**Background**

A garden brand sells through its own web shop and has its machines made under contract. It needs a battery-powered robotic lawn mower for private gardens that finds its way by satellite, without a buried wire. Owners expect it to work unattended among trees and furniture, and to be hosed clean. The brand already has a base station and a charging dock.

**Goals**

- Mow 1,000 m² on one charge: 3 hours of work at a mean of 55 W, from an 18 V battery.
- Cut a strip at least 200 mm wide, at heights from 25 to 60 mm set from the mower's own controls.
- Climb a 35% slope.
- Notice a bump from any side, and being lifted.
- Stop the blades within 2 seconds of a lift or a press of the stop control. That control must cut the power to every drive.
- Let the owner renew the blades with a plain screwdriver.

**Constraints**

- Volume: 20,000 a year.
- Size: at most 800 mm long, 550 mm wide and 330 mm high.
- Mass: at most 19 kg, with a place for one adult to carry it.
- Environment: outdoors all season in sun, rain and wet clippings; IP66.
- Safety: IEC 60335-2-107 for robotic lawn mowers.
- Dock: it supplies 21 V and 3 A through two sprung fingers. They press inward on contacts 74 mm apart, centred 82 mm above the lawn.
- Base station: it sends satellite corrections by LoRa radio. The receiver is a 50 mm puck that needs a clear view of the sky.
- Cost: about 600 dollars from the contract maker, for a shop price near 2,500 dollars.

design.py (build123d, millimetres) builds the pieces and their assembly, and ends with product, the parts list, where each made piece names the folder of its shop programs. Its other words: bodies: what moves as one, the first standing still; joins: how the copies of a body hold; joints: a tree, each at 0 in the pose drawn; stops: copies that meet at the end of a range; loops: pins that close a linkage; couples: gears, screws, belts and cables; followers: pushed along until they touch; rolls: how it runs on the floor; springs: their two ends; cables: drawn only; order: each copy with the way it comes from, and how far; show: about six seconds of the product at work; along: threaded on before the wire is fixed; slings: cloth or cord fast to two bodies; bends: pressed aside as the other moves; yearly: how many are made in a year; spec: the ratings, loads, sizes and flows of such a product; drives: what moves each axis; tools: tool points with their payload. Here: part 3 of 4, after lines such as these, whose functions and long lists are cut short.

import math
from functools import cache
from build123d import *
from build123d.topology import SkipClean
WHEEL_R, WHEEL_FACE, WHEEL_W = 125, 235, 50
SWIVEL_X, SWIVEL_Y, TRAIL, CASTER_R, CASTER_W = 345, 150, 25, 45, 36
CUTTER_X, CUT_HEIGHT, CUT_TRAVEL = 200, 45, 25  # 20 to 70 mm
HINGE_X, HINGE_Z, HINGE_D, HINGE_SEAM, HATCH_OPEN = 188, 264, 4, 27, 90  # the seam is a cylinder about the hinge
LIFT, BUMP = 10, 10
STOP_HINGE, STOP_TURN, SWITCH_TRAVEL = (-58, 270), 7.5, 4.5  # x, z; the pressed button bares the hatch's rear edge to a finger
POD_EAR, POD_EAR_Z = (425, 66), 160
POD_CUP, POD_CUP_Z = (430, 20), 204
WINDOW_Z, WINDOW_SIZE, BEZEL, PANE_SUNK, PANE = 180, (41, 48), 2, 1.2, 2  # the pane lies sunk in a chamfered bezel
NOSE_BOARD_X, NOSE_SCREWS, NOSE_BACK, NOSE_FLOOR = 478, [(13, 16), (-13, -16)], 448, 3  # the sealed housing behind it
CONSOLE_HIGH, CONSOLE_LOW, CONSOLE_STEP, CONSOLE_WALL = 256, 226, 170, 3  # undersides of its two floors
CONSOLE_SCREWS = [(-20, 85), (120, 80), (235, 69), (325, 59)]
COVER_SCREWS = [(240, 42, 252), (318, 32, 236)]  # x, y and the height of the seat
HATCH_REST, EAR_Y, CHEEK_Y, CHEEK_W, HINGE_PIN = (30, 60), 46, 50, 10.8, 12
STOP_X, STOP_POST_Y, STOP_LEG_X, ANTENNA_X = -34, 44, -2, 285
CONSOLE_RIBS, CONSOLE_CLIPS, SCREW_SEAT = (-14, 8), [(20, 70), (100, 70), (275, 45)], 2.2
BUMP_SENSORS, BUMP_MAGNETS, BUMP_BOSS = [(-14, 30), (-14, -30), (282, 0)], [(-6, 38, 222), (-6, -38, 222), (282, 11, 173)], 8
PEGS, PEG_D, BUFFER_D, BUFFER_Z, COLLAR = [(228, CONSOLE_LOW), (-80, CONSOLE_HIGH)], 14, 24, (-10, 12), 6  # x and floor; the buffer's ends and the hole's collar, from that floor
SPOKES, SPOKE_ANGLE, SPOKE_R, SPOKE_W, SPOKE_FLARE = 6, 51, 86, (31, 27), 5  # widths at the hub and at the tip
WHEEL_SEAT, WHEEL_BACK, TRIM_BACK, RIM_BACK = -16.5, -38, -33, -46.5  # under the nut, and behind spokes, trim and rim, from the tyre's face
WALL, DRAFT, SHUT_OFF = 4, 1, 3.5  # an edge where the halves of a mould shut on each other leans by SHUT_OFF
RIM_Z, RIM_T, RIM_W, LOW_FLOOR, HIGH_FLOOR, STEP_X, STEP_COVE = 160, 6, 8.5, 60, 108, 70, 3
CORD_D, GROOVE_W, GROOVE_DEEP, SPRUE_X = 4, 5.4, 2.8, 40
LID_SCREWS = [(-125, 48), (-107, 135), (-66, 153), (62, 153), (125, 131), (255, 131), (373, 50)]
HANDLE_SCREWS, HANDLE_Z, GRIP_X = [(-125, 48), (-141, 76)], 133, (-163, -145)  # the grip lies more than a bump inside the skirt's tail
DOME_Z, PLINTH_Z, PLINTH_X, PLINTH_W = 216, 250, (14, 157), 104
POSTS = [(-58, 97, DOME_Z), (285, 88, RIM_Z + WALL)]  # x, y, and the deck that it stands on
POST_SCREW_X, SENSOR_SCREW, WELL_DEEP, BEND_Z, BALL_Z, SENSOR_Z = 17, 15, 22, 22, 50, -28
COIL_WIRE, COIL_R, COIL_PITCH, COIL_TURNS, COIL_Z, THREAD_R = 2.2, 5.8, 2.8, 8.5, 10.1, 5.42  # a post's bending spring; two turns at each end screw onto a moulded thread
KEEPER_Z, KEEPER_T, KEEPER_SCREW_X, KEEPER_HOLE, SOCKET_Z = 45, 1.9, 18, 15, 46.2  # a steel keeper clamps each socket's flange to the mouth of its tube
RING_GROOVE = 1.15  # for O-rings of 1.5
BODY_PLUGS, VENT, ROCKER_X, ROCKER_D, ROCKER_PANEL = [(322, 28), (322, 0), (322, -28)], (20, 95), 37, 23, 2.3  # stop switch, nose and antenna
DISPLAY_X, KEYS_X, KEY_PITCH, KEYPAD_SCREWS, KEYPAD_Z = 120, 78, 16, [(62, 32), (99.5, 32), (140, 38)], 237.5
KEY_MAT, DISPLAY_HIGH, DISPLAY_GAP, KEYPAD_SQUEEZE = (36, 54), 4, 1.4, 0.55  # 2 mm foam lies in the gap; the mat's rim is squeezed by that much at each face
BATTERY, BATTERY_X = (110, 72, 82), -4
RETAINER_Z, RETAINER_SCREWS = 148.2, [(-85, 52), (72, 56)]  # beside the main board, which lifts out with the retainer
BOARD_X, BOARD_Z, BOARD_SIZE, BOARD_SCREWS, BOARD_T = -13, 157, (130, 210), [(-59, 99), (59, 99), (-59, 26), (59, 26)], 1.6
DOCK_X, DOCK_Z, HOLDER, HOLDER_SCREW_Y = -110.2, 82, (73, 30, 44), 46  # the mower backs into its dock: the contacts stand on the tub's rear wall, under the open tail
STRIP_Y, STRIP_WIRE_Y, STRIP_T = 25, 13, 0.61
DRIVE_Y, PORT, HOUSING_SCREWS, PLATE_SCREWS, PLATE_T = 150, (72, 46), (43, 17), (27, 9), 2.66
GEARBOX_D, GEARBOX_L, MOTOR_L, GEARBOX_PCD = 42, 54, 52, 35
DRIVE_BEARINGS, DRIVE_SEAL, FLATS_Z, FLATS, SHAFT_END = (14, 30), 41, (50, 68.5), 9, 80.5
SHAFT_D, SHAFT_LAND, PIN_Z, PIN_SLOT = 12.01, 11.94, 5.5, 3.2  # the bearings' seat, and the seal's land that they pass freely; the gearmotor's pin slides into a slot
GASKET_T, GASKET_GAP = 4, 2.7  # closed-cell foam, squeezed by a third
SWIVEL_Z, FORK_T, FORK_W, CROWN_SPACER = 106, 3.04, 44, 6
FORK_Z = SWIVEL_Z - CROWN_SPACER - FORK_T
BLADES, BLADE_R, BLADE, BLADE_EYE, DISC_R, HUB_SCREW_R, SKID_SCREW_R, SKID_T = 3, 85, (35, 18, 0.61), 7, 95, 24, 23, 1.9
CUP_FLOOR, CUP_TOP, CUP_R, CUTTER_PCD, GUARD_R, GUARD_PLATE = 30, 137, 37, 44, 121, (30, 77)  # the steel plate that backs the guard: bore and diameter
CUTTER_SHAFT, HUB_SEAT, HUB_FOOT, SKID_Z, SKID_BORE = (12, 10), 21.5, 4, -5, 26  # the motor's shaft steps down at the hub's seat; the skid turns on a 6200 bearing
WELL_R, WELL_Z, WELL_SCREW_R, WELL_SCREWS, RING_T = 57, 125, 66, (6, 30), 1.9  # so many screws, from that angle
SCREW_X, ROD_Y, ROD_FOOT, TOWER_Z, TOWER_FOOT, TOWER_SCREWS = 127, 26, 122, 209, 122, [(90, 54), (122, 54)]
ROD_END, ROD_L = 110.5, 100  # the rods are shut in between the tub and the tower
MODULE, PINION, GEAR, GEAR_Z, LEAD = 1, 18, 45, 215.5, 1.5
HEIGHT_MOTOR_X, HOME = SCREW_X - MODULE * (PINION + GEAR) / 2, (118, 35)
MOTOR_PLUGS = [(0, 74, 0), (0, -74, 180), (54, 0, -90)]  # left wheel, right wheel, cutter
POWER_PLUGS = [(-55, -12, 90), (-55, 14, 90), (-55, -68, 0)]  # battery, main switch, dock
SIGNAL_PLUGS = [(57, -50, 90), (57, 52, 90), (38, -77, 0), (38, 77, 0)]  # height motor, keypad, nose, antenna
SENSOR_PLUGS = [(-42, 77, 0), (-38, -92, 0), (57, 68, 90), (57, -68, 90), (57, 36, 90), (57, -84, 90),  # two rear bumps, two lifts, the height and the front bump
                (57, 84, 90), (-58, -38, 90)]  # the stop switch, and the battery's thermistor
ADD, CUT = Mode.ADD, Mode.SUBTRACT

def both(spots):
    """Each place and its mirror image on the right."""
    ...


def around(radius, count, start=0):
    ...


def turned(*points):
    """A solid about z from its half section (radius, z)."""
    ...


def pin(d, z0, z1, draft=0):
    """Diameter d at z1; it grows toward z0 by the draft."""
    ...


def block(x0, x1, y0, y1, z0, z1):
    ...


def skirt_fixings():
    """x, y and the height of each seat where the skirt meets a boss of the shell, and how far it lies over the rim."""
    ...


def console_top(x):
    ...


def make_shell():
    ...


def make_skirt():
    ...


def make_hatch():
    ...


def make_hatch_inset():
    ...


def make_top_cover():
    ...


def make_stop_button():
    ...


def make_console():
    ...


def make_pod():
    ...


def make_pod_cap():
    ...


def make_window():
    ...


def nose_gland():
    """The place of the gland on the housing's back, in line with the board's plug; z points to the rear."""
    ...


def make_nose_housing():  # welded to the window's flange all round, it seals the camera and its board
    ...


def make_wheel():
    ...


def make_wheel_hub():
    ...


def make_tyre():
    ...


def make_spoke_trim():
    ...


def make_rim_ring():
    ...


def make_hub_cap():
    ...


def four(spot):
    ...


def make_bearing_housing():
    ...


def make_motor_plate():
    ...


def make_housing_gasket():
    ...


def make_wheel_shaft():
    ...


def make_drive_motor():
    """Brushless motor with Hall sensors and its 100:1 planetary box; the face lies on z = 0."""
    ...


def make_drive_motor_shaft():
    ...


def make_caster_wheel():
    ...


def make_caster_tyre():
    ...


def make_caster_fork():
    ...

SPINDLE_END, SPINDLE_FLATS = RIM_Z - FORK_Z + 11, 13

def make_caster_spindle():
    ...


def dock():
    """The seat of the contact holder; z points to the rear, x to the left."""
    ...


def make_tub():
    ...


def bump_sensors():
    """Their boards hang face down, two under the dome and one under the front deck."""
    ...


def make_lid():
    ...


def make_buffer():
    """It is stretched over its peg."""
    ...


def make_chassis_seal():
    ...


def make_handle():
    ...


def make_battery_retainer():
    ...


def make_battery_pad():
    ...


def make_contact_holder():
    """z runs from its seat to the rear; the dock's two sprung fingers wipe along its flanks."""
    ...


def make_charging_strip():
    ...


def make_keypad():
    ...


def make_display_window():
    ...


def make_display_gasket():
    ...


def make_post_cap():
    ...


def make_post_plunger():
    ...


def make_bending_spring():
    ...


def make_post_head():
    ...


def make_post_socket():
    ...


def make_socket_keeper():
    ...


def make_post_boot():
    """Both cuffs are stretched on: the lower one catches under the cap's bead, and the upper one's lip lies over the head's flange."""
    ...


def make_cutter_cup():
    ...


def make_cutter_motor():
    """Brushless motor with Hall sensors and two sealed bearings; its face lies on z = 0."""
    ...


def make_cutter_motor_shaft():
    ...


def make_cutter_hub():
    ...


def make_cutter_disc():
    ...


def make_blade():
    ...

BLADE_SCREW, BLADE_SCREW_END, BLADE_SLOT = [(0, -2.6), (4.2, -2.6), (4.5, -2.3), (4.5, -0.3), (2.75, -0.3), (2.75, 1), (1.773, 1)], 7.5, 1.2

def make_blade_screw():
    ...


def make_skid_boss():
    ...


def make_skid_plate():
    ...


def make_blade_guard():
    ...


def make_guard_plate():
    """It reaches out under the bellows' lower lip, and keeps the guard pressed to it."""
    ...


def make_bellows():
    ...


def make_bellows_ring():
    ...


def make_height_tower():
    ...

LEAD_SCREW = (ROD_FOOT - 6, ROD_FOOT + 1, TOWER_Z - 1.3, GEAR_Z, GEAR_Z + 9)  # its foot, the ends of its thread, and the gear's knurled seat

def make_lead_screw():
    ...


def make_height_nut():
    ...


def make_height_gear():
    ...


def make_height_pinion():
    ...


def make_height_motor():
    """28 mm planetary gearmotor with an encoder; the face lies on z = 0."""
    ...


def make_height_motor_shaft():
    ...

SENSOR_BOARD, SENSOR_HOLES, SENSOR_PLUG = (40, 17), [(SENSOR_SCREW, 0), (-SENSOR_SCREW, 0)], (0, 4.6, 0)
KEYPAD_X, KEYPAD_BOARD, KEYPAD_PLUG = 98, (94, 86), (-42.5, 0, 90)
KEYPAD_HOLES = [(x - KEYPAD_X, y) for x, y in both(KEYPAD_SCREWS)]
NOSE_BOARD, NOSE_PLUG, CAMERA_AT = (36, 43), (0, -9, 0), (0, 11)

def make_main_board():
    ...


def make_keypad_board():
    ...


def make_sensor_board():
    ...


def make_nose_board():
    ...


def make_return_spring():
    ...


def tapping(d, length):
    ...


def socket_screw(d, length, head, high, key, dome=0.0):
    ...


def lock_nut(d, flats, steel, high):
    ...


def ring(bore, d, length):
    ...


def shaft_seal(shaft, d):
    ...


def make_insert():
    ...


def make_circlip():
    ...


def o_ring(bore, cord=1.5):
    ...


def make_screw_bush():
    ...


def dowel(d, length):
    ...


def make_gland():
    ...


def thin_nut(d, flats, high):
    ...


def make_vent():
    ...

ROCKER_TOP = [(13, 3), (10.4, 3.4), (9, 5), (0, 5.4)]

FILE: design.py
def make_main_switch():
    """Its two sprung wings, behind the panel, draw its bezel down on the boot's lip."""
    r = ROCKER_D / 2 - 0.15
    with BuildPart() as switch:
        add(turned((0, -17), (r, -17), (r, 0.8), (13.2, 0.8), *ROCKER_TOP))
        add(turned((r - 1, -16), (r - 0.2, -16), (r + 0.7, -ROCKER_PANEL - 0.4), (r + 0.7, -ROCKER_PANEL), (r - 1, -ROCKER_PANEL)) & block(-2.5, 2.5, -20, 20, -20, 0))
        add([block(-3.15, 3.15, y - 0.4, y + 0.4, -25, -17) for y in (3.5, -3.5)])
    return switch.part


def make_switch_boot():
    with BuildPart() as boot:
        add(turned((0, 6), (9.3, 5.6), (10.7, 4), (13.6, 3.5), (14, 0), (ROCKER_D / 2, 0), (ROCKER_D / 2, 1), (13.2, 1), *ROCKER_TOP))
    return boot.part


def make_body_connector():
    """A panel socket with its angled plug screwed in."""
    with BuildPart() as connector:
        add(turned((0, -19), (4.2, -19), (4.2, -15), (8, -15), (8, 0), (11, 0), (11, 3), (10, 3), (10, 10), (9.5, 10), (9.5, 29), (8, 30.5), (0, 30.5)))
        add(Pos(0, 0, 21) * Rot(0, 90, 0) * turned((0, 0), (9, 0), (9, 20), (6, 29), (0, 29)))
    return connector.part


def make_stop_switch():
    with BuildPart() as switch:
        add([pin(12, 0, 10), block(-10, 10, -8, 8, -18, 0)])
        add(pin(6.2, -SWITCH_TRAVEL - 0.5, 10), mode=CUT)
    return switch.part


def make_battery():
    length, width, high = BATTERY
    with BuildPart() as pack:
        Box(length, width, high, align=(Align.CENTER, Align.CENTER, Align.MIN))
        fillet(pack.edges(), 5)
    return pack.part


def make_antenna():
    with BuildPart() as antenna:
        add(turned((0, 0), (25, 0), (25, 9), (21, 14), (0, 15)))
    return antenna.part


def make_camera():
    with BuildPart() as camera:
        add([block(-6, 6, -6, 6, 0, 3), pin(8, 3, 5.5)])
    return camera.part


def make_display():
    with BuildPart() as display:
        add(block(-16, 16, -31, 31, 0, DISPLAY_HIGH))
    return display.part


def connector(length, width, socket, plug):
    """A board socket with its latched plug in it."""
    with BuildPart() as part:
        add([block(-length / 2, length / 2, -width / 2, width / 2, 0, socket), block(0.8 - length / 2, length / 2 - 0.8, 0.6 - width / 2, width / 2 - 0.6, socket, plug)])
        add(block(-1.7, 1.7, width / 2 - 1, width / 2 + 1.2, socket / 2, plug - 1))
    return part.part


def mini_fit(columns):
    return connector(4.2 * columns + 1.2, 9.6, 12.8, MINIFIT_HIGH)


def jst_xh(ways):
    return connector(2.5 * ways + 2.4, 5.8, 7, XH_HIGH)


def jst_ph(ways):
    return connector(2 * ways + 1.9, 4.5, 6, PH_HIGH)


# ---------------------------------------------------------------- where things stand
OVER = Rot(180, 0, 0)
AXLES = [Rot(0, 0, turn) * Pos(0, 0, WHEEL_R) * Rot(-90, 0, 0) for turn in (0, 180)]  # left, right
DRIVES = [axle * Pos(0, 0, DRIVE_Y) for axle in AXLES]
SHAFTS = [drive * Rot(0, 0, SPOKE_ANGLE) for drive in DRIVES]
WHEELS = [axle * Pos(0, 0, WHEEL_FACE) * Rot(0, 0, SPOKE_ANGLE) for axle in AXLES]
SWIVELS = [Pos(x, y) for x, y in both([(SWIVEL_X, SWIVEL_Y)])]
CASTERS = [swivel * Pos(TRAIL, 0, CASTER_R) * Rot(-90 * side, 0, 0) for swivel, side in zip(SWIVELS, (-1, 1))]  # z points inboard
CUTTER = Pos(CUTTER_X, 0, CUT_HEIGHT)
STANDS = [Pos(spot) for spot in both(POSTS)]
SENSORS = [*bump_sensors()[:2], *(stand * Pos(0, 0, SENSOR_Z) * Rot(0, 0, 90) * OVER for stand in STANDS[2:]), Pos(*HOME, TOWER_Z + WALL + 6), bump_sensors()[2]]  # in the order of their plugs
MAIN = Pos(BOARD_X, 0, BOARD_Z)
KEYPAD = Pos(KEYPAD_X, 0, KEYPAD_Z)
NOSE = Location(Plane((NOSE_BOARD_X - BOARD_T, 0, WINDOW_Z), x_dir=(0, 1, 0), z_dir=(1, 0, 0)))
HEIGHT_MOTOR = Pos(HEIGHT_MOTOR_X, 0, TOWER_Z)
GLANDS = [dock(), nose_gland(), Pos(*VENT, DOME_Z)]  # two glands, and the vent
STRIPS = [dock() * Rot(0, 0, turn) * Pos(STRIP_Y, 0, HOLDER[2]) for turn in (0, 180)]
STOP_FLOOR = CONSOLE_HIGH + CONSOLE_WALL
FORK_OUT = FORK_W / 2 + FORK_T


def plugged(board, spot, top=True):
    x, y, turn = spot
    return board * Pos(x, y, BOARD_T * top) * Rot(0, 0, turn) * (Location() if top else OVER)


MOTOR_SOCKETS, POWER_SOCKETS = ([plugged(MAIN, spot) for spot in spots] for spots in (MOTOR_PLUGS, POWER_PLUGS))
SIGNAL_SOCKETS = [*(plugged(MAIN, spot) for spot in SIGNAL_PLUGS), plugged(KEYPAD, KEYPAD_PLUG, False), plugged(NOSE, NOSE_PLUG, False)]
SENSOR_SOCKETS = [*(plugged(MAIN, spot) for spot in SENSOR_PLUGS), *(plugged(sensor, SENSOR_PLUG) for sensor in SENSORS)]
MINIFIT_HIGH, VH_HIGH, XH_HIGH, PH_HIGH = 19.6, 16.5, 9.8, 8  # with their plugs

if __name__ == "__main__":
    screw_42, screw_35, screw_29 = tapping(4.2, 16), tapping(3.5, 9.5), tapping(2.9, 9.5)
    short_42, long_35, hinge_pin = tapping(4.2, 13), tapping(3.5, 13), ring(2.4, HINGE_D, HINGE_PIN)
    m4x8, m4x12, m4x16 = (socket_screw(4, length, 7.6, 2.2, 2.5, 1.7) for length in (8, 12, 16))
    m3x8, m5x12 = socket_screw(3, 8, 5.7, 1.65, 2, 1.2), socket_screw(5, 12, 9.5, 2.75, 3, 2.1)
    inner_608, outer_608, inner_6001, outer_6001 = ring(8, 12.5, 7), ring(12.7, 22, 7), ring(12, 17.1, 8), ring(17.3, 28, 8)
    nut_m8, magnet, gland_nut, spring = lock_nut(8, 13, 6.8, 9.2), pin(6, 0, 3), thin_nut(12, 17, 4), make_return_spring()
    wheel, tyre, trim, rim_ring, hub_cap = make_wheel(), make_tyre(), make_spoke_trim(), make_rim_ring(), make_hub_cap()
    housing, plate, gasket, shaft = make_bearing_housing(), make_motor_plate(), make_housing_gasket(), make_wheel_shaft()
    motor, motor_shaft, caster_wheel, caster_tyre = make_drive_motor(), make_drive_motor_shaft(), make_caster_wheel(), make_caster_tyre()
    fork, spindle, blade, blade_screw, strip = make_caster_fork(), make_caster_spindle(), make_blade(), make_blade_screw(), make_charging_strip()
    post_cap, plunger, head, socket, boot = make_post_cap(), make_post_plunger(), make_post_head(), make_post_socket(), make_post_boot()
    sensor_board, bush, keeper, bending_spring = make_sensor_board(), make_screw_bush(), make_socket_keeper(), make_bending_spring()
    assembly = Compound(children=[
        Location() * make_tub(),  # Tub-1
        Location() * make_lid(),  # Lid-1
        Pos(0, 0, RIM_Z - GROOVE_DEEP) * make_chassis_seal(),  # Chassis seal-1
        *[Pos(x, y, RIM_Z + WALL) * screw_42 for x, y in both(LID_SCREWS)],  # Lid screw
        Location() * make_handle(),  # Handle-1
        *[Pos(x, y, HANDLE_Z - WALL) * OVER * short_42 for x, y in both(HANDLE_SCREWS)],  # Handle screw
        *[at * housing for at in DRIVES],  # Bearing housing
        *[at * Pos(0, 0, -GASKET_T) * gasket for at in DRIVES],  # Housing gasket
        *[at * Pos(*spot, WALL) * short_42 for at in DRIVES for spot in four(HOUSING_SCREWS)],  # Housing screw
        *[at * Pos(0, 0, -PLATE_T) * plate for at in DRIVES],  # Motor plate
        *[at * Pos(*spot, -PLATE_T) * OVER * long_35 for at in DRIVES for spot in four(PLATE_SCREWS)],  # Motor plate screw
        *[at * Pos(0, 0, -PLATE_T) * motor for at in DRIVES],  # Drive motor
        *[at * Pos(0, 0, -PLATE_T) * motor_shaft for at in SHAFTS],  # Drive motor shaft
        *[at * Pos(spot) * m4x8 for at in DRIVES for spot in around(GEARBOX_PCD / 2, 4, 45)],  # Gearbox screw
        *[at * shaft for at in SHAFTS],  # Wheel shaft
        *[at * Pos(0, -8, PIN_Z) * Rot(-90, 0, 0) * ring(1.8, 3, 16) for at in SHAFTS],  # Drive pin
        *[at * Pos(0, 0, z) * inner_6001 for at in DRIVES for z in DRIVE_BEARINGS],  # Wheel bearing inner ring
        *[at * Pos(0, 0, z) * outer_6001 for at in DRIVES for z in DRIVE_BEARINGS],  # Wheel bearing outer ring
        *[at * Pos(0, 0, DRIVE_BEARINGS[0] + 8) * ring(12.2, 16, 8) for at in DRIVES],  # Wheel bearing spacer
        *[at * Pos(0, 0, DRIVE_BEARINGS[1] + 8.05) * make_circlip() for at in SHAFTS],  # Circlip
        *[at * Pos(0, 0, DRIVE_SEAL + 7) * OVER * shaft_seal(SHAFT_LAND, 30) for at in DRIVES],  # Wheel shaft seal
        *[at * make_wheel_hub() for at in WHEELS],  # Wheel hub
        *[at * wheel for at in WHEELS],  # Wheel
        *[at * tyre for at in WHEELS],  # Tyre
        *[at * trim for at in WHEELS],  # Spoke trim
        *[at * rim_ring for at in WHEELS],  # Rim ring
        *[at * hub_cap for at in WHEELS],  # Hub cap
        *[at * Pos(0, 0, WHEEL_SEAT) * ring(8.4, 24, 2) for at in WHEELS],  # Wheel washer
        *[at * Pos(0, 0, WHEEL_SEAT + 2) * nut_m8 for at in WHEELS],  # Wheel nut
        *[at * Pos(0, 0, FORK_Z) * fork for at in SWIVELS],  # Caster fork
        *[at * Pos(0, 0, FORK_Z) * spindle for at in SWIVELS],  # Caster spindle
        *[at * Pos(0, 0, SWIVEL_Z - CROWN_SPACER) * ring(8.2, 12, CROWN_SPACER) for at in SWIVELS],  # Crown spacer
        *[at * Pos(0, 0, z) * inner_608 for at in SWIVELS for z in (SWIVEL_Z, RIM_Z - 7)],  # Swivel bearing inner ring
        *[at * Pos(0, 0, z) * outer_608 for at in SWIVELS for z in (SWIVEL_Z, RIM_Z - 7)],  # Swivel bearing outer ring
        *[at * Pos(0, 0, SWIVEL_Z + 7) * ring(8.2, 12, RIM_Z - SWIVEL_Z - 14) for at in SWIVELS],  # Swivel spacer
        *[at * Pos(0, 0, RIM_Z) * ring(6.4, 12, 1.6) for at in SWIVELS],  # Swivel washer
        *[at * Pos(0, 0, RIM_Z + 1.6) * lock_nut(6, 10, 5.2, 7) for at in SWIVELS],  # Swivel nut
        *[at * caster_wheel for at in CASTERS],  # Caster wheel
        *[at * caster_tyre for at in CASTERS],  # Caster tyre
        *[at * Pos(0, 0, z) * inner_608 for at in CASTERS for z in (-CASTER_W / 2, CASTER_W / 2 - 7)],  # Caster bearing inner ring
        *[at * Pos(0, 0, z) * outer_608 for at in CASTERS for z in (-CASTER_W / 2, CASTER_W / 2 - 7)],  # Caster bearing outer ring
        *[at * Pos(0, 0, 7 - CASTER_W / 2) * ring(8.2, 12, CASTER_W - 14) for at in CASTERS],  # Caster spacer
        *[at * Pos(0, 0, z) * ring(8.2, 12, 4) for at in CASTERS for z in (-FORK_W / 2, CASTER_W / 2)],  # Fork spacer
        *[at * Pos(0, 0, -FORK_OUT) * OVER * socket_screw(8, 60, 13, 8, 6) for at in CASTERS],  # Caster axle
        *[at * Pos(0, 0, FORK_OUT) * nut_m8 for at in CASTERS],  # Caster nut
        CUTTER * make_cutter_cup(),  # Cutter cup-1
        CUTTER * Pos(0, 0, CUP_FLOOR + WALL) * make_cutter_motor(),  # Cutter motor-1
        CUTTER * make_cutter_motor_shaft(),  # Cutter motor shaft-1
        CUTTER * Pos(0, 0, 24) * shaft_seal(CUTTER_SHAFT[0], 22),  # Cutter shaft seal-1
        *[CUTTER * Pos(*spot, CUP_FLOOR + WALL - RING_GROOVE / 2) * o_ring(5) for spot in around(CUTTER_PCD / 2, 4, 45)],  # Cutter screw seal
        CUTTER * make_blade_guard(),  # Blade guard-1
        CUTTER * Pos(0, 0, CUP_FLOOR - WALL - PLATE_T) * make_guard_plate(),  # Guard plate-1
        *[CUTTER * Pos(*spot, CUP_FLOOR - WALL - PLATE_T) * OVER * m4x16 for spot in around(CUTTER_PCD / 2, 4, 45)],  # Cutter motor screw
        CUTTER * make_bellows(),  # Bellows-1
        Pos(CUTTER_X, 0, WELL_Z + 1.6) * make_bellows_ring(),  # Bellows ring-1
        *[Pos(CUTTER_X + x, y, WELL_Z + 1.6 + RING_T) * screw_35 for x, y in around(WELL_SCREW_R, *WELL_SCREWS)],  # Bellows screw
        CUTTER * make_cutter_hub(),  # Cutter hub-1
        CUTTER * make_cutter_disc(),  # Cutter disc-1
        *[CUTTER * Pos(*spot, 7) * OVER * m4x12 for spot in around(HUB_SCREW_R, 3, 60)],  # Disc screw
        *[CUTTER * Pos(*spot, 1) * OVER * make_insert() for spot in around(BLADE_R, BLADES)],  # Blade insert
        *[CUTTER * Rot(0, 0, k * 360 / BLADES) * Pos(BLADE_R, 0, -0.3) * blade for k in range(BLADES)],  # Blade
        *[CUTTER * Pos(spot) * blade_screw for spot in around(BLADE_R, BLADES)],  # Blade screw
        CUTTER * Pos(0, 0, SKID_Z) * ring(10, 16.9, 9),  # Skid bearing inner ring-1
        CUTTER * Pos(0, 0, SKID_Z) * ring(17.1, 30, 9),  # Skid bearing outer ring-1
        CUTTER * make_skid_boss(),  # Skid boss-1
        CUTTER * Pos(0, 0, SKID_Z - SKID_T) * make_skid_plate(),  # Skid plate-1
        *[CUTTER * Pos(*spot, SKID_Z - SKID_T) * OVER * screw_29 for spot in around(SKID_SCREW_R, 3)],  # Skid screw
        CUTTER * Pos(0, 0, SKID_Z - 1.2) * ring(5.3, 15, 1.2),  # Cutter washer-1
        CUTTER * Pos(0, 0, SKID_Z - 1.2) * OVER * m5x12,  # Cutter screw-1
        *[Pos(SCREW_X, y, ROD_END) * dowel(8, ROD_L) for y in (ROD_Y, -ROD_Y)],  # Guide rod
        Location() * make_height_tower(),  # Height tower-1
        *[Pos(x, y, TOWER_FOOT + WALL) * short_42 for x, y in both(TOWER_SCREWS)],  # Tower screw
        Pos(SCREW_X, 0) * make_lead_screw(),  # Lead screw-1
        Pos(SCREW_X, 0, ROD_FOOT) * bush,  # Screw bush-1
        Pos(SCREW_X, 0, TOWER_Z) * OVER * bush,  # Screw bush-2
        Pos(SCREW_X, 0, CUT_HEIGHT + CUP_TOP - 16) * make_height_nut(),  # Height nut-1
        Pos(SCREW_X, 0, GEAR_Z) * make_height_gear(),  # Height gear-1
        Pos(HEIGHT_MOTOR_X, 0, GEAR_Z - 0.5) * make_height_pinion(),  # Height pinion-1
        HEIGHT_MOTOR * make_height_motor(),  # Height motor-1
        HEIGHT_MOTOR * make_height_motor_shaft(),  # Height motor shaft-1
        *[HEIGHT_MOTOR * Pos(*spot, WALL) * m3x8 for spot in around(11, 4, 45)],  # Height motor screw
        Pos(BATTERY_X, 0, LOW_FLOOR + WALL) * make_battery(),  # Battery-1

        Pos(BATTERY_X, 0, RETAINER_Z - 3) * make_battery_pad(),  # Battery pad-1
        Location() * make_battery_retainer(),  # Battery retainer-1
        *[Pos(x, y, RETAINER_Z + 3) * screw_42 for x, y in both(RETAINER_SCREWS)],  # Retainer screw
        MAIN * make_main_board(),  # Main board-1
        *[MAIN * Pos(*spot, BOARD_T) * screw_29 for spot in both(BOARD_SCREWS)],  # Main board screw
        *[at * mini_fit(4) for at in MOTOR_SOCKETS],  # Motor connector
        POWER_SOCKETS[0] * mini_fit(1),  # Power connector-1
        POWER_SOCKETS[1] * mini_fit(2),  # Switch connector-1
        POWER_SOCKETS[2] * connector(7.9, 8.5, 10.9, VH_HIGH),  # Dock connector-1
        SIGNAL_SOCKETS[0] * jst_xh(6),  # Signal connector-1
        *[SIGNAL_SOCKETS[k] * jst_ph(6) for k in (1, 4)],  # Keypad connector
        *[SIGNAL_SOCKETS[k] * jst_xh(5) for k in (2, 5)],  # Nose connector
        SIGNAL_SOCKETS[3] * jst_xh(4),  # Antenna connector-1
        *[at * jst_xh(3) for at in SENSOR_SOCKETS[:6] + SENSOR_SOCKETS[8:]],  # Sensor connector
        SENSOR_SOCKETS[6] * jst_xh(2),  # Stop connector-1
        SENSOR_SOCKETS[7] * jst_ph(2),  # Thermistor connector-1
        *[at * sensor_board for at in SENSORS],  # Sensor board
        *[at * Pos(*spot, BOARD_T) * screw_29 for at in SENSORS for spot in SENSOR_HOLES],  # Sensor board screw
        KEYPAD * make_keypad_board(),  # Keypad board-1
        *[KEYPAD * Pos(spot) * OVER * screw_29 for spot in KEYPAD_HOLES],  # Keypad screw
        Location() * make_keypad(),  # Keypad-1
        Pos(DISPLAY_X, 0, KEYPAD_Z + BOARD_T) * make_display(),  # Display-1
        Location() * make_display_window(),  # Display window-1
        Pos(DISPLAY_X, 0, PLINTH_Z - WALL - DISPLAY_GAP) * make_display_gasket(),  # Display gasket-1
        Pos(ROCKER_X, 0, PLINTH_Z) * make_main_switch(),  # Main switch-1
        Pos(ROCKER_X, 0, PLINTH_Z) * make_switch_boot(),  # Switch boot-1
        Pos(*BODY_PLUGS[0], RIM_Z + WALL) * make_body_connector(),  # Stop lead connector-1
        *[Pos(x, y, RIM_Z + WALL) * make_body_connector() for x, y in BODY_PLUGS[1:]],  # Body connector
        *[Pos(x, y, RIM_Z + WALL - RING_GROOVE / 2) * o_ring(16) for x, y in BODY_PLUGS],  # Body connector seal
        *[Pos(x, y, RIM_Z - 3) * thin_nut(16, 19, 3) for x, y in BODY_PLUGS],  # Body connector nut
        *[at * make_gland() for at in GLANDS[:2]],  # Cable gland
        GLANDS[2] * make_vent(),  # Vent-1
        *[at * Pos(0, 0, -RING_GROOVE / 2) * o_ring(12) for at in GLANDS],  # Gland seal
        *[at * Pos(0, 0, -wall - 4) * gland_nut for at, wall in zip(GLANDS, (WALL, NOSE_FLOOR, WALL))],  # Gland nut
        dock() * make_contact_holder(),  # Contact holder-1
        *[dock() * Pos(y, 0, 3) * short_42 for y in (HOLDER_SCREW_Y, -HOLDER_SCREW_Y)],  # Holder screw
        *[at * OVER * strip for at in STRIPS],  # Charging strip
        *[at * Pos(0, 0, STRIP_T) * screw_35 for at in STRIPS],  # Strip screw
        *[Pos(x, 0, floor) * make_buffer() for x, floor in PEGS],  # Buffer
        *[at * post_cap for at in STANDS],  # Post cap
        *[at * Pos(0, 0, RING_GROOVE / 2) * o_ring(20) for at in STANDS],  # Post seal
        *[at * Pos(x, 0, 3) * long_35 for at in STANDS for x in (POST_SCREW_X, -POST_SCREW_X)],  # Post screw
        *[at * plunger for at in STANDS],  # Post plunger
        *[at * Pos(0, 0, 3 - WELL_DEEP) * spring for at in STANDS],  # Return spring
        *[Pos(STOP_X, y, STOP_FLOOR) * spring for y in (STOP_POST_Y, -STOP_POST_Y)],  # Return spring
        *[at * bending_spring for at in STANDS],  # Bending spring
        *[at * head for at in STANDS],  # Post head
        *[at * boot for at in STANDS],  # Post boot
        *[at * socket for at in STANDS],  # Post socket
        *[at * Pos(0, 0, KEEPER_Z - KEEPER_T) * keeper for at in STANDS],  # Socket keeper
        *[at * Pos(x, 0, KEEPER_Z - KEEPER_T) * OVER * screw_35 for at in STANDS for x in (KEEPER_SCREW_X, -KEEPER_SCREW_X)],  # Keeper screw
        *[at * Pos(0, 0, -WELL_DEEP) * magnet for at in STANDS[2:]],  # Magnet
        Pos(*HOME, CUT_HEIGHT + CUP_TOP - 3) * magnet,  # Magnet-3
        *[Pos(x, y, CONSOLE_HIGH + z) * magnet for z in (11, 14) for x, y in both([HATCH_REST])],  # Magnet
        *[Pos(spot) * pin(8, 0, 5) for spot in BUMP_MAGNETS],  # Bump magnet
        Location() * make_shell(),  # Shell-1
        Location() * make_skirt(),  # Skirt-1
        *[Pos(x, y, z - 3) * OVER * short_42 for x, y, z, _ in skirt_fixings()],  # Skirt screw
        Location() * make_console(),  # Console-1
        *[Pos(x, y, console_top(x) - SCREW_SEAT) * OVER * screw_35 for x, y in both(CONSOLE_SCREWS)],  # Console screw
        *[Pos(x, y, z - SCREW_SEAT) * OVER * screw_35 for x, y, z in both(COVER_SCREWS)],  # Console screw
        Location() * make_top_cover(),  # Top cover-1
        Location() * make_hatch(),  # Hatch-1
        Location() * make_hatch_inset(),  # Hatch inset-1
        *[Pos(x, side * (EAR_Y - HINGE_PIN / 2), z) * Rot(-90 * side, 0, 0) * hinge_pin for x, z in ((HINGE_X, HINGE_Z), STOP_HINGE) for side in (1, -1)],  # Hinge pin
        Location() * make_stop_button(),  # Stop button-1
        *[Pos(STOP_X, y, CONSOLE_HIGH - 1) * ring(4.3, 12, 1) for y in (STOP_POST_Y, -STOP_POST_Y)],  # Stop washer
        *[Pos(STOP_X, y, CONSOLE_HIGH - 1) * OVER * screw_35 for y in (STOP_POST_Y, -STOP_POST_Y)],  # Stop screw
        Pos(STOP_X, 0, CONSOLE_HIGH) * make_stop_switch(),  # Stop switch-1
        Pos(STOP_X, 0, CONSOLE_HIGH) * pin(6, 0, 19),  # Stop switch plunger-1
        Pos(STOP_X, 0, STOP_FLOOR) * gland_nut,  # Stop switch nut-1
        Pos(ANTENNA_X, 0, CONSOLE_LOW + CONSOLE_WALL) * make_antenna(),  # Antenna-1
        Location() * make_pod(),  # Pod-1
        *[Pos(x, y, POD_EAR_Z) * OVER * long_35 for x, y in both([POD_EAR])],  # Pod screw
        Location() * make_pod_cap(),  # Pod cap-1
        *[Pos(x, y, POD_CUP_Z - 2.5) * OVER * screw_35 for x, y in both([POD_CUP])],  # Pod cap screw
        Location() * make_window(),  # Window-1
        Location() * make_nose_housing(),  # Nose housing-1
        NOSE * make_nose_board(),  # Nose board-1
        *[NOSE * Pos(spot) * OVER * screw_29 for spot in NOSE_SCREWS],  # Nose board screw
        NOSE * Pos(*CAMERA_AT, BOARD_T) * make_camera(),  # Camera-1
    ])


# ---------------------------------------------------------------- the product
def copies(name, last, first=1):
    return [f"{name}-{k}" for k in range(first, last + 1)]


def share(name, k, each):
    """The copies that belong to the k-th of several like groups."""
    return copies(name, k * each, (k - 1) * each + 1)


def made(name, material, finish, **more):
    return {name: {"folder": name.lower().replace(" ", "_"), "material": material, "finish": finish, **more}}


def bought(what, *names, **more):
    return {name: {"bought": what, **more} for name in names}


def tapped(d, pitch, spots, z0, z1, male=False):
    return [{"male": male, "d": d, "pitch": pitch, "from": [x, y, z0], "to": [x, y, z1]} for x, y in spots]


def put(names, way=None, travel=60, **more):
    return {"put": [names] if isinstance(names, str) else names, **({"from": list(way), "travel": travel} if way else {}), **more}


def point(place, *offset):
    return [round(v, 2) for v in (place * Pos(*offset)).position]


def heading(place, *way):
    return [round(v, 4) for v in (place * Pos(*way)).position - place.position]


WHITE, ORANGE, GREY, DARK, BLACK = "#e9e8e4 plastic", "#fb3a10 plastic", "#46484e plastic", "#303236 plastic", "#1c1c1e plastic"
TOP, BELOW, FRONT, BACK, MIDDLE = (0, 0, 1), (0, 0, -1), (1, 0, 0), (-1, 0, 0), [(0, 0)]
SIDES = ((1, "left", 1), (2, "right", -1))
DRIVE_MOTOR = "brushless planetary gear motor 42 mm, 18 V 40 W, 100:1, 46 rpm, 5 N m, Hall encoder"
CUTTER_MOTOR = "brushless motor 60 mm, 18 V 75 W, 2800 rpm, 0.25 N m, Hall encoder, shaft 12 stepped to 10"
HEIGHT_GEARMOTOR = "planetary gear motor 28 mm, 18 V, 220 rpm, 0.2 N m, encoder, suppressed"
WHEEL_BEARING, SMALL_BEARING = "sealed ball bearing 6001-2RS, 12 x 28 x 8", "sealed ball bearing 608-2RS, 8 x 22 x 7"
SKID_BEARING = "sealed ball bearing 6200-2RS, 10 x 30 x 9"
MAIN_SWITCH = "round rocker switch, hole 23, on-off, 16 A, snap-in, with silicone boot"
STOP_SWITCH = "sealed plunger switch M12, normally closed, opens at 1.5 mm of its 4.5 mm stroke, 24 V 1 A"

pieces = {
    **made("Shell", "ASA", WHITE), **made("Skirt", "PP", GREY), **made("Console", "ASA", BLACK),
    **made("Hatch", "ASA", ORANGE), **made("Top cover", "ASA", ORANGE), **made("Hatch inset", "PC", DARK), **made("Stop button", "ASA", DARK),
    **made("Pod", "PC-ABS", DARK), **made("Pod cap", "ASA", ORANGE), **made("Window", "PC", "clear"), **made("Nose housing", "PC", BLACK),
    **made("Wheel", "ASA", ORANGE), **made("Tyre", "TPE", "black rubber"), **made("Spoke trim", "ASA", WHITE), **made("Rim ring", "ASA", WHITE), **made("Hub cap", "ASA", DARK),
    **made("Wheel hub", "cold-heading steel C10C", "zinc steel"),
    **made("Tub", "PP-GF30", DARK), **made("Lid", "PP-GF30", DARK), **made("Handle", "PP-GF30", BLACK), **made("Battery retainer", "PP-GF30", BLACK),
    **made("Battery pad", "foam", "black foam"), **made("Contact holder", "PP-GF30", BLACK), **made("Charging strip", "phosphor bronze", "nickel"),
    **made("Keypad", "silicone", "grey rubber"), **made("Display window", "PC", "clear"), **made("Display gasket", "foam", "black foam"),
    **made("Bearing housing", "PA6-GF30", BLACK), **made("Housing gasket", "foam", "black foam"), **made("Motor plate", "galvanised steel DX51D", "zinc steel"),
    **made("Wheel shaft", "stainless steel 303", "stainless steel", threads=tapped(8, 1.25, MIDDLE, FLATS_Z[1] + 2, SHAFT_END, True)),
    **made("Caster wheel", "PP", BLACK), **made("Caster tyre", "TPE", "black rubber"), **made("Caster fork", "steel DC01", "zinc steel"),
    **made("Caster spindle", "cold-heading steel C10C", "zinc steel", threads=tapped(6, 1, MIDDLE, RIM_Z - FORK_Z + 0.8, SPINDLE_END, True)),
    **made("Cutter cup", "PA6-GF30", BLACK), **made("Blade guard", "PP-GF30", BLACK), **made("Bellows", "rubber EPDM", "black rubber"), **made("Bellows ring", "galvanised steel DX51D", "zinc steel"),
    **made("Cutter hub", "aluminium A380", "aluminium", threads=tapped(4, 0.7, around(HUB_SCREW_R, 3, 60), 10, 19)), **made("Cutter disc", "PA6-GF30", BLACK),
    **made("Blade", "stainless steel 420", "stainless steel"), **made("Blade screw", "stainless steel 304", "stainless steel", threads=tapped(4, 0.7, MIDDLE, 2, BLADE_SCREW_END, True)),
    **made("Guard plate", "galvanised steel DX51D", "zinc steel"), **made("Skid boss", "PA6-GF30", BLACK), **made("Skid plate", "galvanised steel DX51D", "zinc steel"),
    **made("Height tower", "PA6-GF30", BLACK), **made("Height gear", "acetal (POM)", "white plastic"), **made("Height pinion", "PA6", "white plastic"),
    **made("Lead screw", "stainless steel 304", "stainless steel", threads=tapped(10, LEAD, MIDDLE, LEAD_SCREW[1], LEAD_SCREW[2], True)),
    **made("Height nut", "brass C360", "brass", threads=tapped(10, LEAD, MIDDLE, -2, 13)),
    **made("Post cap", "acetal (POM)", BLACK), **made("Post plunger", "PA6", "white plastic"), **made("Post head", "PA6-GF30", BLACK),
    **made("Post boot", "rubber EPDM", "black rubber"), **made("Post socket", "rubber EPDM", "black rubber"),
    **made("Socket keeper", "galvanised steel DX51D", "zinc steel"), **made("Buffer", "rubber EPDM", "black rubber"),
    **made("Return spring", "stainless steel 304", "stainless steel"), **made("Bending spring", "stainless spring steel 301", "stainless steel"),
    **made("Main board", "FR4", "green"), **made("Keypad board", "FR4", "green"), **made("Sensor board", "FR4", "green"), **made("Nose board", "FR4", "black"),
    **bought("TAPPING 4.2x16", "Lid screw", "Retainer screw", finish="stainless steel"),
    **bought("TAPPING 4.2x13", "Handle screw", "Housing screw", "Tower screw", "Holder screw", "Skirt screw", finish="stainless steel"),
    **bought("TAPPING 3.5x13", "Motor plate screw", "Post screw", "Pod screw", finish="stainless steel"),
    **bought("TAPPING 3.5x9.5", "Bellows screw", "Strip screw", "Console screw", "Stop screw", "Pod cap screw", "Keeper screw", finish="stainless steel"),
    **bought("TAPPING 2.9x9.5", "Skid screw", "Main board screw", "Sensor board screw", "Keypad screw", "Nose board screw", finish="stainless steel"),
    # These machine screws are put in with thread locker; the blade screws carry a dry locking patch.
    **bought("ISO7380 M4x8", "Gearbox screw", finish="stainless steel"), **bought("ISO7380 M3x8", "Height motor screw", finish="stainless steel"),
    **bought("ISO7380 M4x12", "Disc screw", finish="stainless steel"), **bought("ISO7380 M4x16", "Cutter motor screw", finish="stainless steel"),
    **bought("ISO7380 M5x12", "Cutter screw", finish="stainless steel"),
    **bought("ISO4762 M8x60", "Caster axle", finish="stainless steel"), **bought("ISO7040 M8", "Wheel nut", "Caster nut"), **bought("ISO7040 M6", "Swivel nut"),
    **bought("large washer ISO 7093 M8, 8.4 x 24 x 2", "Wheel washer", material="steel", finish="zinc steel", grams=6.2),  # its nut draws it onto the shaft's shoulder
    **bought("ISO7089 M6", "Swivel washer"), **bought("INSERT M4x8", "Blade insert"),
    **bought("large washer ISO 7093 M4, 4.3 x 12 x 1", "Stop washer", material="stainless steel", finish="stainless steel", grams=0.8),
    **bought("large washer ISO 7093 M5, 5.3 x 15 x 1.2", "Cutter washer", material="stainless steel", finish="stainless steel", grams=1.5),
    **bought(WHEEL_BEARING, "Wheel bearing inner ring", material="steel", finish="steel", grams=7), **bought(WHEEL_BEARING, "Wheel bearing outer ring", material="steel", finish="steel", grams=15),
    **bought(SMALL_BEARING, *(f"{where} bearing inner ring" for where in ("Swivel", "Caster")), material="steel", finish="steel", grams=4),
    **bought(SMALL_BEARING, *(f"{where} bearing outer ring" for where in ("Swivel", "Caster")), material="steel", finish="steel", grams=9),
    **bought(SKID_BEARING, "Skid bearing inner ring", material="steel", finish="steel", grams=9), **bought(SKID_BEARING, "Skid bearing outer ring", material="steel", finish="steel", grams=23),
    **bought("spacer sleeve 12.2 x 16 x 8", "Wheel bearing spacer", material="steel", finish="zinc steel", grams=5),
    **bought("spacer sleeve 8.2 x 12 x 40", "Swivel spacer", material="steel", finish="zinc steel", grams=19),
    **bought("spacer sleeve 8.2 x 12 x 22", "Caster spacer", material="steel", finish="zinc steel", grams=10),
    **bought("spacer sleeve 8.2 x 12 x 6", "Crown spacer", material="steel", finish="zinc steel", grams=3),
    **bought("spacer sleeve 8.2 x 12 x 4", "Fork spacer", material="steel", finish="zinc steel", grams=2),
    **bought("slotted spring pin ISO 8752 3 x 16", "Drive pin", material="spring steel", finish="steel", grams=0.6),
    **bought("shaft circlip DIN 471 12 x 1, groove 11.5 x 1.1", "Circlip", material="spring steel", finish="blackened spring steel", grams=0.5, flexible=True),
    **bought("rotary shaft seal 12 x 30 x 7, type AS, nbr", "Wheel shaft seal", material="rubber", finish="black rubber", grams=8),
    **bought("rotary shaft seal 12 x 22 x 7, type A, nbr", "Cutter shaft seal", material="rubber", finish="black rubber", grams=5),
    **bought("flanged plain bush 6 x 8 x 6, flange 12, plastic", "Screw bush", material="acetal", finish="grey plastic", grams=0.3),
    **bought("ISO2338 8x100", "Guide rod"), **bought("MAGNET 6x3", "Magnet"), **bought("MAGNET 8x5", "Bump magnet"),
    **bought("coiled spring pin ISO 8751 4 x 12, light duty", "Hinge pin", material="stainless steel", finish="stainless steel", grams=0.6),
    **bought("EPDM foam cord 4 mm, ends joined", "Chassis seal", material="foam", finish="black foam", grams=9),
    **bought("GLAND M12", "Cable gland"), **bought("ORING 20x1.5", "Post seal"), **bought("ORING 5x1.5", "Cutter screw seal"),
    **bought("ORING 12x1.5", "Gland seal"), **bought("ORING 16x1.5", "Body connector seal"),
    **bought("M12 panel socket, A-coded, 5 poles, IP67, M16 x 1.5 fixing, with its angled plug", "Body connector", material="brass", finish="nickel", grams=45, threads=tapped(16, 1.5, MIDDLE, 0, -15, True)),
    # The stop lead has a key of its own (IEC 61076-2-101), so that no other lead can close the relay's circuit; nose and antenna share one pin-out
    **bought("M12 panel socket, B-coded, 5 poles, IP67, M16 x 1.5 fixing, with its angled plug", "Stop lead connector", material="brass", finish="nickel", grams=45, threads=tapped(16, 1.5, MIDDLE, 0, -15, True)),
    **bought("brass lock nut M16 x 1.5", "Body connector nut", material="brass", finish="nickel", grams=3, threads=tapped(16, 1.5, MIDDLE, 0, 3)),
    **bought("nylon lock nut M12 x 1.5", "Gland nut", "Stop switch nut", material="pa6", finish="black plastic", grams=1, threads=tapped(12, 1.5, MIDDLE, 0, 4)),
    **bought("membrane vent M12 x 1.5, IP68", "Vent", material="pa6", finish="black plastic", grams=3, threads=tapped(12, 1.5, MIDDLE, 0, -8, True)),
    **bought(DRIVE_MOTOR, "Drive motor", material="steel", finish="zinc steel", grams=940, threads=tapped(4, 0.7, around(GEARBOX_PCD / 2, 4, 45), 0, -8)),
    **bought(DRIVE_MOTOR, "Drive motor shaft", material="steel", finish="steel", grams=8),
    **bought(CUTTER_MOTOR, "Cutter motor", material="steel", finish="zinc steel", grams=900, threads=tapped(4, 0.7, around(CUTTER_PCD / 2, 4, 45), 0, 8)),
    **bought(CUTTER_MOTOR, "Cutter motor shaft", material="steel", finish="steel", grams=28, threads=tapped(5, 0.8, MIDDLE, SKID_Z + 0.5, 8)),
    **bought(HEIGHT_GEARMOTOR, "Height motor", material="steel", finish="zinc steel", grams=165, threads=tapped(3, 0.5, around(11, 4, 45), 0, -6)),
    **bought(HEIGHT_GEARMOTOR, "Height motor shaft", material="steel", finish="steel", grams=5),
    **bought("lithium-ion battery pack 5S4P 18650, 18 V 10 Ah, with protection board, thermistor and 15 A fuse", "Battery", material="lithium-ion cells", finish="blue plastic", grams=1400),
    **bought(MAIN_SWITCH, "Main switch", material="pa6", finish="black plastic", grams=7), **bought(MAIN_SWITCH, "Switch boot", material="silicone", finish="grey rubber", grams=1),
    **bought(STOP_SWITCH, "Stop switch", material="pa6", finish="black plastic", grams=9, threads=tapped(12, 1.5, MIDDLE, 0, 10, True)),
    **bought(STOP_SWITCH, "Stop switch plunger", material="acetal", finish="red plastic", grams=1),
    **bought("RTK satellite receiver with antenna, 50 mm puck, 5 V 0.6 W", "Antenna", material="pc", finish="black plastic", grams=60),
    **bought("camera module 140 degrees with serial output, 3.3 V 0.5 W", "Camera", material="pc", finish="black plastic", grams=3),
    **bought("graphic LCD module 128 x 64, I2C, 3.3 V", "Display", material="glass", finish="dark grey plastic", grams=18),
    **bought("Mini-Fit Jr 2 x 4 header with its keyed plug, 9 A", "Motor connector", material="pa6", finish="white plastic", grams=6),
    **bought("Mini-Fit Jr 2 x 1 header with its keyed plug, 13 A", "Power connector", material="pa6", finish="white plastic", grams=2),
    **bought("Mini-Fit Jr 2 x 2 header with its keyed plug, 13 A", "Switch connector", material="pa6", finish="white plastic", grams=3.5),
    **bought("JST VH 2-way header with its keyed plug, 10 A", "Dock connector", material="pa6", finish="white plastic", grams=1.5),
    **bought("JST XH 6-way header with its keyed plug, 3 A", "Signal connector", material="pa6", finish="white plastic", grams=1.5),
    **bought("JST XH 5-way header with its keyed plug, 3 A", "Nose connector", material="pa6", finish="white plastic", grams=1.3),
    **bought("JST XH 4-way header with its keyed plug, 3 A", "Antenna connector", material="pa6", finish="white plastic", grams=1),
    **bought("JST XH 3-way header with its keyed plug, 3 A", "Sensor connector", material="pa6", finish="white plastic", grams=0.8),
    **bought("JST XH 2-way header with its keyed plug, 3 A", "Stop connector", material="pa6", finish="white plastic", grams=0.6),
    **bought("JST PH 6-way header with its keyed plug, 2 A", "Keypad connector", material="pa6", finish="white plastic", grams=0.8),
    **bought("JST PH 2-way header with its keyed plug, 2 A", "Thermistor connector", material="pa6", finish="white plastic", grams=0.3),
}
MAIN_CONNECTORS = [*copies("Motor connector", 3), *copies("Sensor connector", 6), *(f"{name} connector-1" for name in ("Power", "Switch", "Dock", "Signal", "Keypad", "Nose", "Antenna", "Stop", "Thermistor"))]

bodies = {
    "chassis": ["Tub-1"],
    **{f"{side} wheel": [f"{name}-{k}" for name in ("Wheel", "Wheel hub", "Tyre", "Spoke trim", "Rim ring", "Hub cap", "Wheel washer", "Wheel nut", "Wheel shaft", "Drive pin", "Circlip", "Drive motor shaft", "Wheel bearing spacer")]
       + share("Wheel bearing inner ring", k, 2) for k, side, _ in SIDES},
    **{f"{side} fork": [f"{name}-{k}" for name in ("Caster fork", "Caster spindle", "Crown spacer", "Swivel spacer", "Swivel washer", "Swivel nut", "Caster spacer", "Caster axle", "Caster nut")]
       + [copy for name in ("Swivel bearing inner ring", "Caster bearing inner ring", "Fork spacer") for copy in share(name, k, 2)] for k, side, _ in SIDES},
    **{f"{side} caster": [f"Caster wheel-{k}", f"Caster tyre-{k}", *share("Caster bearing outer ring", k, 2)] for k, side, _ in SIDES},
    "height rotor": ["Height motor shaft-1", "Height pinion-1"],
    "lead screw": ["Lead screw-1", "Height gear-1"],
    "cup": ["Cutter cup-1", "Cutter motor-1", "Cutter shaft seal-1", "Blade guard-1", "Guard plate-1", "Height nut-1", "Magnet-3", *copies("Cutter screw seal", 4), *copies("Cutter motor screw", 4)],
    "disc": ["Cutter motor shaft-1", "Cutter hub-1", "Cutter disc-1", "Skid bearing inner ring-1", "Cutter washer-1", "Cutter screw-1", *copies("Disc screw", 3), *copies("Blade insert", 3), *copies("Blade screw", 3)],
    **{f"blade {k}": [f"Blade-{k}"] for k in (1, 2, 3)},
    "skid": ["Skid boss-1", "Skid plate-1", "Skid bearing outer ring-1", *copies("Skid screw", 3)],
    "plungers": [*copies("Post plunger", 4), *copies("Magnet", 2), *copies("Bending spring", 4)],  # each of the four can rise by itself
    **{f"post {k}": [f"Post head-{k}"] for k in (1, 2, 3, 4)},
    "body": ["Shell-1", "Skirt-1", "Console-1", "Top cover-1", *copies("Hinge pin", 4), "Stop switch-1", "Stop switch nut-1", "Antenna-1", "Pod-1", "Pod cap-1", "Window-1", "Nose board-1", "Camera-1", "Nose connector-2",
             "Nose housing-1", "Cable gland-2", "Gland seal-2", "Gland nut-2", *copies("Socket keeper", 4), *copies("Keeper screw", 8),
             *copies("Post socket", 4), *copies("Skirt screw", 12), *copies("Console screw", 12), *copies("Pod screw", 2), *copies("Pod cap screw", 2),
             *copies("Nose board screw", 2), *copies("Magnet", 5, 4), *copies("Bump magnet", 3), *copies("Return spring", 6, 5)],
    "hatch": ["Hatch-1", "Hatch inset-1", *copies("Magnet", 7, 6)],
    "stop button": ["Stop button-1", *copies("Stop washer", 2), *copies("Stop screw", 2)],
    "stop plunger": ["Stop switch plunger-1"],
}

joins = [
    *(join for k in (1, 2) for join in (
        [f"Tyre-{k}", f"Wheel-{k}", "overmould"], [f"Spoke trim-{k}", f"Wheel-{k}", "weld"], [f"Rim ring-{k}", f"Wheel-{k}", "weld"], [f"Hub cap-{k}", f"Wheel-{k}", "snap"],
        [f"Drive pin-{k}", f"Drive motor shaft-{k}", "press"], [f"Wheel shaft seal-{k}", f"Bearing housing-{k}", "press"],
        *([copy, f"Wheel shaft-{k}", "press"] for copy in share("Wheel bearing inner ring", k, 2)), *([copy, f"Bearing housing-{k}", "press"] for copy in share("Wheel bearing outer ring", k, 2)),
        [f"Caster tyre-{k}", f"Caster wheel-{k}", "overmould"],
        # The 608 bearings sit in seats as moulded; shoulders, spacers and nuts keep them in.
        *([copy, f"Caster wheel-{k}", "press"] for copy in share("Caster bearing outer ring", k, 2)), *([copy, "Tub-1", "press"] for copy in share("Swivel bearing outer ring", k, 2)),
        [f"Guide rod-{k}", "Tub-1", "press"], [f"Magnet-{k}", f"Post plunger-{k + 2}", "glue"], [f"Magnet-{k + 3}", "Console-1", "glue"], [f"Magnet-{k + 5}", "Hatch-1", "glue"],
        [f"Buffer-{k}", "Lid-1", "press"])),
    *([copy, "Console-1", "glue"] for copy in copies("Bump magnet", 3)),
    *(join for k in (1, 2, 3, 4) for join in (
        [f"Hinge pin-{k}", "Console-1", "press"], [f"Bending spring-{k}", f"Post plunger-{k}", "press"], [f"Bending spring-{k}", f"Post head-{k}", "press"],  # the coils grip the threads that they are screwed onto
        [f"Post boot-{k}", f"Post cap-{k}", "press"], [f"Post boot-{k}", f"Post head-{k}", "press"])),  # the boot's cuffs are stretched on
    *([copy, "Cutter disc-1", "press"] for copy in copies("Blade insert", 3)), ["Height nut-1", "Cutter cup-1", "press"],  # both are knurled, and melted in with a hot tip
    ["Cutter shaft seal-1", "Cutter cup-1", "press"], ["Magnet-3", "Cutter cup-1", "glue"], ["Skid bearing outer ring-1", "Skid boss-1", "press"],
    ["Screw bush-1", "Tub-1", "press"], ["Screw bush-2", "Height tower-1", "press"], ["Height gear-1", "Lead screw-1", "press"], ["Height pinion-1", "Height motor shaft-1", "glue"],
    ["Main switch-1", "Lid-1", "snap"], ["Battery pad-1", "Battery-1", "glue"], ["Display-1", "Keypad board-1", "solder"], ["Camera-1", "Nose board-1", "solder"],
    *([copy, "Main board-1", "solder"] for copy in MAIN_CONNECTORS),
    ["Keypad connector-2", "Keypad board-1", "solder"], ["Nose connector-2", "Nose board-1", "solder"], *([f"Sensor connector-{k + 6}", f"Sensor board-{k}", "solder"] for k in range(1, 7)),
    ["Hatch inset-1", "Hatch-1", "glue"], ["Window-1", "Pod-1", "glue"], ["Nose housing-1", "Window-1", "weld"], ["Antenna-1", "Console-1", "glue"],
]

SCREW_TURN = 360 * CUT_TRAVEL / LEAD
TILT = round(math.degrees(math.asin(BUMP / (BALL_Z - BEND_Z))), 1)  # a bump leans the four posts any way, not only fore and aft
joints = [
    *(joint for k, side, way in SIDES for joint in (
        {"name": f"{side} wheel", "type": "hinge", "on": "chassis", "moves": f"{side} wheel", "at": [0, way * (DRIVE_Y + 26), WHEEL_R], "axis": [0, 1, 0]},
        {"name": f"{side} swivel", "type": "hinge", "on": "chassis", "moves": f"{side} fork", "at": [SWIVEL_X, way * SWIVEL_Y, SWIVEL_Z], "axis": TOP},
        {"name": f"{side} caster", "type": "hinge", "on": f"{side} fork", "moves": f"{side} caster", "at": [SWIVEL_X + TRAIL, way * SWIVEL_Y, CASTER_R], "axis": [0, 1, 0]})),
    {"name": "height motor", "type": "hinge", "on": "chassis", "moves": "height rotor", "at": [HEIGHT_MOTOR_X, 0, TOWER_Z], "axis": TOP},
    {"name": "lead screw", "type": "hinge", "on": "chassis", "moves": "lead screw", "at": [SCREW_X, 0, TOWER_Z], "axis": TOP, "range": [-SCREW_TURN, SCREW_TURN]},
    {"name": "cutting height", "type": "slide", "on": "chassis", "moves": "cup", "at": [SCREW_X, 0, CUT_HEIGHT + CUP_TOP - 16], "axis": TOP, "range": [-CUT_TRAVEL, CUT_TRAVEL]},
    {"name": "cutter", "type": "hinge", "on": "cup", "moves": "disc", "at": [CUTTER_X, 0, CUT_HEIGHT + CUP_FLOOR], "axis": TOP},
    *({"name": f"blade {k}", "type": "hinge", "on": "disc", "moves": f"blade {k}", "at": [CUTTER_X + x, y, CUT_HEIGHT], "axis": TOP} for k, (x, y) in enumerate(around(BLADE_R, BLADES), 1)),
    {"name": "skid plate", "type": "hinge", "on": "disc", "moves": "skid", "at": [CUTTER_X, 0, CUT_HEIGHT], "axis": TOP},
    {"name": "body lift", "type": "slide", "on": "chassis", "moves": "plungers", "at": list(POSTS[1]), "axis": TOP, "range": [0, LIFT]},
    *({"name": f"post {k}", "type": "hinge", "on": "plungers", "moves": f"post {k}", "at": point(at, 0, 0, BEND_Z), "axis": [0, 1, 0], "range": [-TILT, TILT], "flexes": f"Bending spring-{k}"}
      for k, at in enumerate(STANDS, 1)),
    {"name": "body float", "type": "ball", "on": "post 3", "moves": "body", "at": point(STANDS[2], 0, 0, BALL_Z), "axis": [0, 1, 0], "range": {"turn": [-TILT, TILT], "tilt": [0, 0], "lean": [0, 0]}},
    {"name": "hatch", "type": "hinge", "on": "body", "moves": "hatch", "at": [HINGE_X, 0, HINGE_Z], "axis": [0, 1, 0], "range": [0, HATCH_OPEN], "holds_by": "hand"},  # two pairs of magnets keep it shut
    {"name": "stop button", "type": "hinge", "on": "body", "moves": "stop button", "at": [STOP_HINGE[0], 0, STOP_HINGE[1]], "axis": [0, 1, 0], "range": [0, STOP_TURN]},
    {"name": "stop switch", "type": "slide", "on": "body", "moves": "stop plunger", "at": [STOP_X, 0, STOP_FLOOR], "axis": BELOW, "range": [0, SWITCH_TRAVEL]},
]


def overmoulded(tyre):
    return put(tyre, in_place="poured")  # it is injected round its wheel


def drive_module(k, way):
    """The bare shaft is pressed in while a tube backs the outboard inner ring; the gearmotor comes last, and takes no force."""
    out, back = (0, way, 0), (0, -way, 0)
    rings = lambda n: [f"Wheel bearing inner ring-{n}", f"Wheel bearing outer ring-{n}"]
    return [
        {"group": f"gearmotor {k}", "steps": [put([f"Drive motor-{k}", f"Drive motor shaft-{k}"]), put(f"Drive pin-{k}", heading(SHAFTS[k - 1], 0, 1, 0), 20),
                                              put(f"Motor plate-{k}", out, 20), put(share("Gearbox screw", k, 4), out, 15)]},
        {"group": f"drive {k}", "steps": [
            put(f"Bearing housing-{k}"), put(rings(2 * k), out, 25), put(f"Wheel bearing spacer-{k}", back, 35), put(rings(2 * k - 1), back, 30), put(f"Wheel shaft-{k}", back, 90),
            put(f"Circlip-{k}", out, 50), put(f"Wheel shaft seal-{k}", out, 45), put(f"@gearmotor {k}", back, 20), put(share("Motor plate screw", k, 4), back, 15), put(f"Housing gasket-{k}", back, 110)]},
        put(f"@drive {k}", out, 130), put(share("Housing screw", k, 4), out, 20)]


def caster(k, way):
    out, back = (0, way, 0), (0, -way, 0)
    rings = lambda where, n: [f"{where} bearing inner ring-{n}", f"{where} bearing outer ring-{n}"]
    return [
        {"group": f"roller {k}", "steps": [put(f"Caster wheel-{k}"), overmoulded(f"Caster tyre-{k}"), put(rings("Caster", 2 * k - 1), out, 15), put(f"Caster spacer-{k}", back, 35), put(rings("Caster", 2 * k), back, 15)]},
        {"group": f"caster {k}", "steps": [put(f"Caster fork-{k}"), put(f"Caster spindle-{k}", BELOW, 80), put(f"Crown spacer-{k}", TOP, 75), put(f"@roller {k}", BELOW, 70), put(share("Fork spacer", k, 2), BELOW, 60),
                                           put(f"Caster axle-{k}", out, 70), put(f"Caster nut-{k}", back, 15)]},
        put(rings("Swivel", 2 * k - 1), BELOW, 15), put(f"Swivel spacer-{k}", TOP, 55), put(rings("Swivel", 2 * k), TOP, 15),
        put(f"@caster {k}", BELOW, 75), put(f"Swivel washer-{k}", TOP, 20), put(f"Swivel nut-{k}", TOP, 20)]


def drive_wheel(k, way):
    out = (0, way, 0)
    return [{"group": f"wheel {k}", "steps": [put(f"Wheel-{k}"), overmoulded(f"Tyre-{k}"), put(f"Spoke trim-{k}", out, 40), put(f"Rim ring-{k}", out, 10)]},
            put(f"Wheel hub-{k}", out, 40), put(f"@wheel {k}", out, 60), put(f"Wheel washer-{k}", out, 25), put(f"Wheel nut-{k}", out, 25), put(f"Hub cap-{k}", out, 30)]


def board(name, fitted, way):
    return {"group": name, "steps": [put(name), *(put(parts, side, 15) for parts, side in zip(fitted, way))]}


order = [
    put("Tub-1"), *caster(1, 1), *caster(2, -1), *drive_module(1, 1), *drive_module(2, -1),
    put("Gland seal-1", BACK, 20), put("Cable gland-1", BACK, 20), put("Gland nut-1", path=[[8, 0, 0], [0, 0, 100]]),
    put("Bellows-1", TOP, 80), put("Bellows ring-1", TOP, 30), put(copies("Bellows screw", WELL_SCREWS[0]), TOP, 20), put([*copies("Guide rod", 2), "Screw bush-1"], TOP, 50),
    {"group": "cup", "steps": [put("Cutter cup-1"), put("Height nut-1", BELOW, 25), put("Magnet-3", TOP, 10), put(["Cutter shaft seal-1", *copies("Cutter screw seal", 4)], TOP, 120),
                               put(["Cutter motor-1", "Cutter motor shaft-1"], TOP, 150), put("Lead screw-1", BELOW, 70)]},
    put("@cup", TOP, 180), put("Blade guard-1", BELOW, 50), put("Guard plate-1", BELOW, 50), put(copies("Cutter motor screw", 4), BELOW, 20),
    *(board(f"Sensor board-{k}", [f"Sensor connector-{k + 6}"], [TOP if k == 5 else BELOW]) for k in range(1, 7)),
    {"group": "tower", "steps": [put("Height tower-1"), put("Screw bush-2", BELOW, 15), put(["Height motor-1", "Height motor shaft-1"], BELOW, 110), put(copies("Height motor screw", 4), TOP, 15),
                                 put("Height pinion-1", TOP, 15), put("@Sensor board-5", TOP, 15), put(share("Sensor board screw", 5, 2), TOP, 15)]},
    put("@tower", TOP, 110), put(copies("Tower screw", 4), TOP, 20), put("Height gear-1", TOP, 15),
    board("Main board-1", [MAIN_CONNECTORS], [TOP]),
    {"group": "carrier", "steps": [put("Battery retainer-1"), put("@Main board-1", TOP, 30), put(copies("Main board screw", 8), TOP, 15)]},
    put("Battery-1", TOP, 110), put("Battery pad-1", TOP, 20), put("@carrier", TOP, 40), put(copies("Retainer screw", 4), TOP, 20),
    board("Keypad board-1", ["Display-1", "Keypad connector-2"], [TOP, BELOW]),
    *({"group": f"plunger {k}", "steps": [put(f"Post plunger-{k}"), put(f"Magnet-{k - 2}", BELOW, 10)]} for k in (3, 4)),
    {"group": "lid", "steps": [
        put("Lid-1"), put(["Main switch-1", "Switch boot-1"], TOP, 30), put(["Gland seal-3", *copies("Body connector seal", 3)], TOP, 10),
        put(["Vent-1", "Stop lead connector-1", *copies("Body connector", 2), *copies("Buffer", 2)], TOP, 30), put(["Gland nut-3", *copies("Body connector nut", 3)], BELOW, 20),
        put("Display gasket-1", BELOW, 100), put(["Display window-1", "Keypad-1"], BELOW, 100), put("@Keypad board-1", BELOW, 100), put(copies("Keypad screw", 6), BELOW, 15),
        *(put(f"@Sensor board-{k}", BELOW, 40) for k in (1, 2, 3, 4, 6)), put([*copies("Sensor board screw", 8), *share("Sensor board screw", 6, 2)], BELOW, 15),
        put(copies("Post plunger", 2), TOP, 30), *(put(f"@plunger {k}", TOP, 30) for k in (3, 4)), put(copies("Return spring", 4), TOP, 45), put(copies("Post seal", 4), TOP, 25), put(copies("Post cap", 4), TOP, 25), put(copies("Post screw", 8), TOP, 15),
        *(put(f"{name}-{k}", TOP, 9, lead=COIL_PITCH, at=point(at, 0, 0, 0)) for name in ("Bending spring", "Post head") for k, at in enumerate(STANDS, 1)), put(copies("Post boot", 4), TOP, 60)]},
    put("Chassis seal-1", TOP, 20), put("@lid", TOP, 90), put(copies("Lid screw", 14), TOP, 20),
    put("Handle-1", BELOW, 30), put(copies("Handle screw", 4), BELOW, 30),
    put("Contact holder-1", BACK, 30), put(copies("Holder screw", 2), BACK, 20), put(copies("Charging strip", 2), BACK, 40), put(copies("Strip screw", 2), BACK, 15),
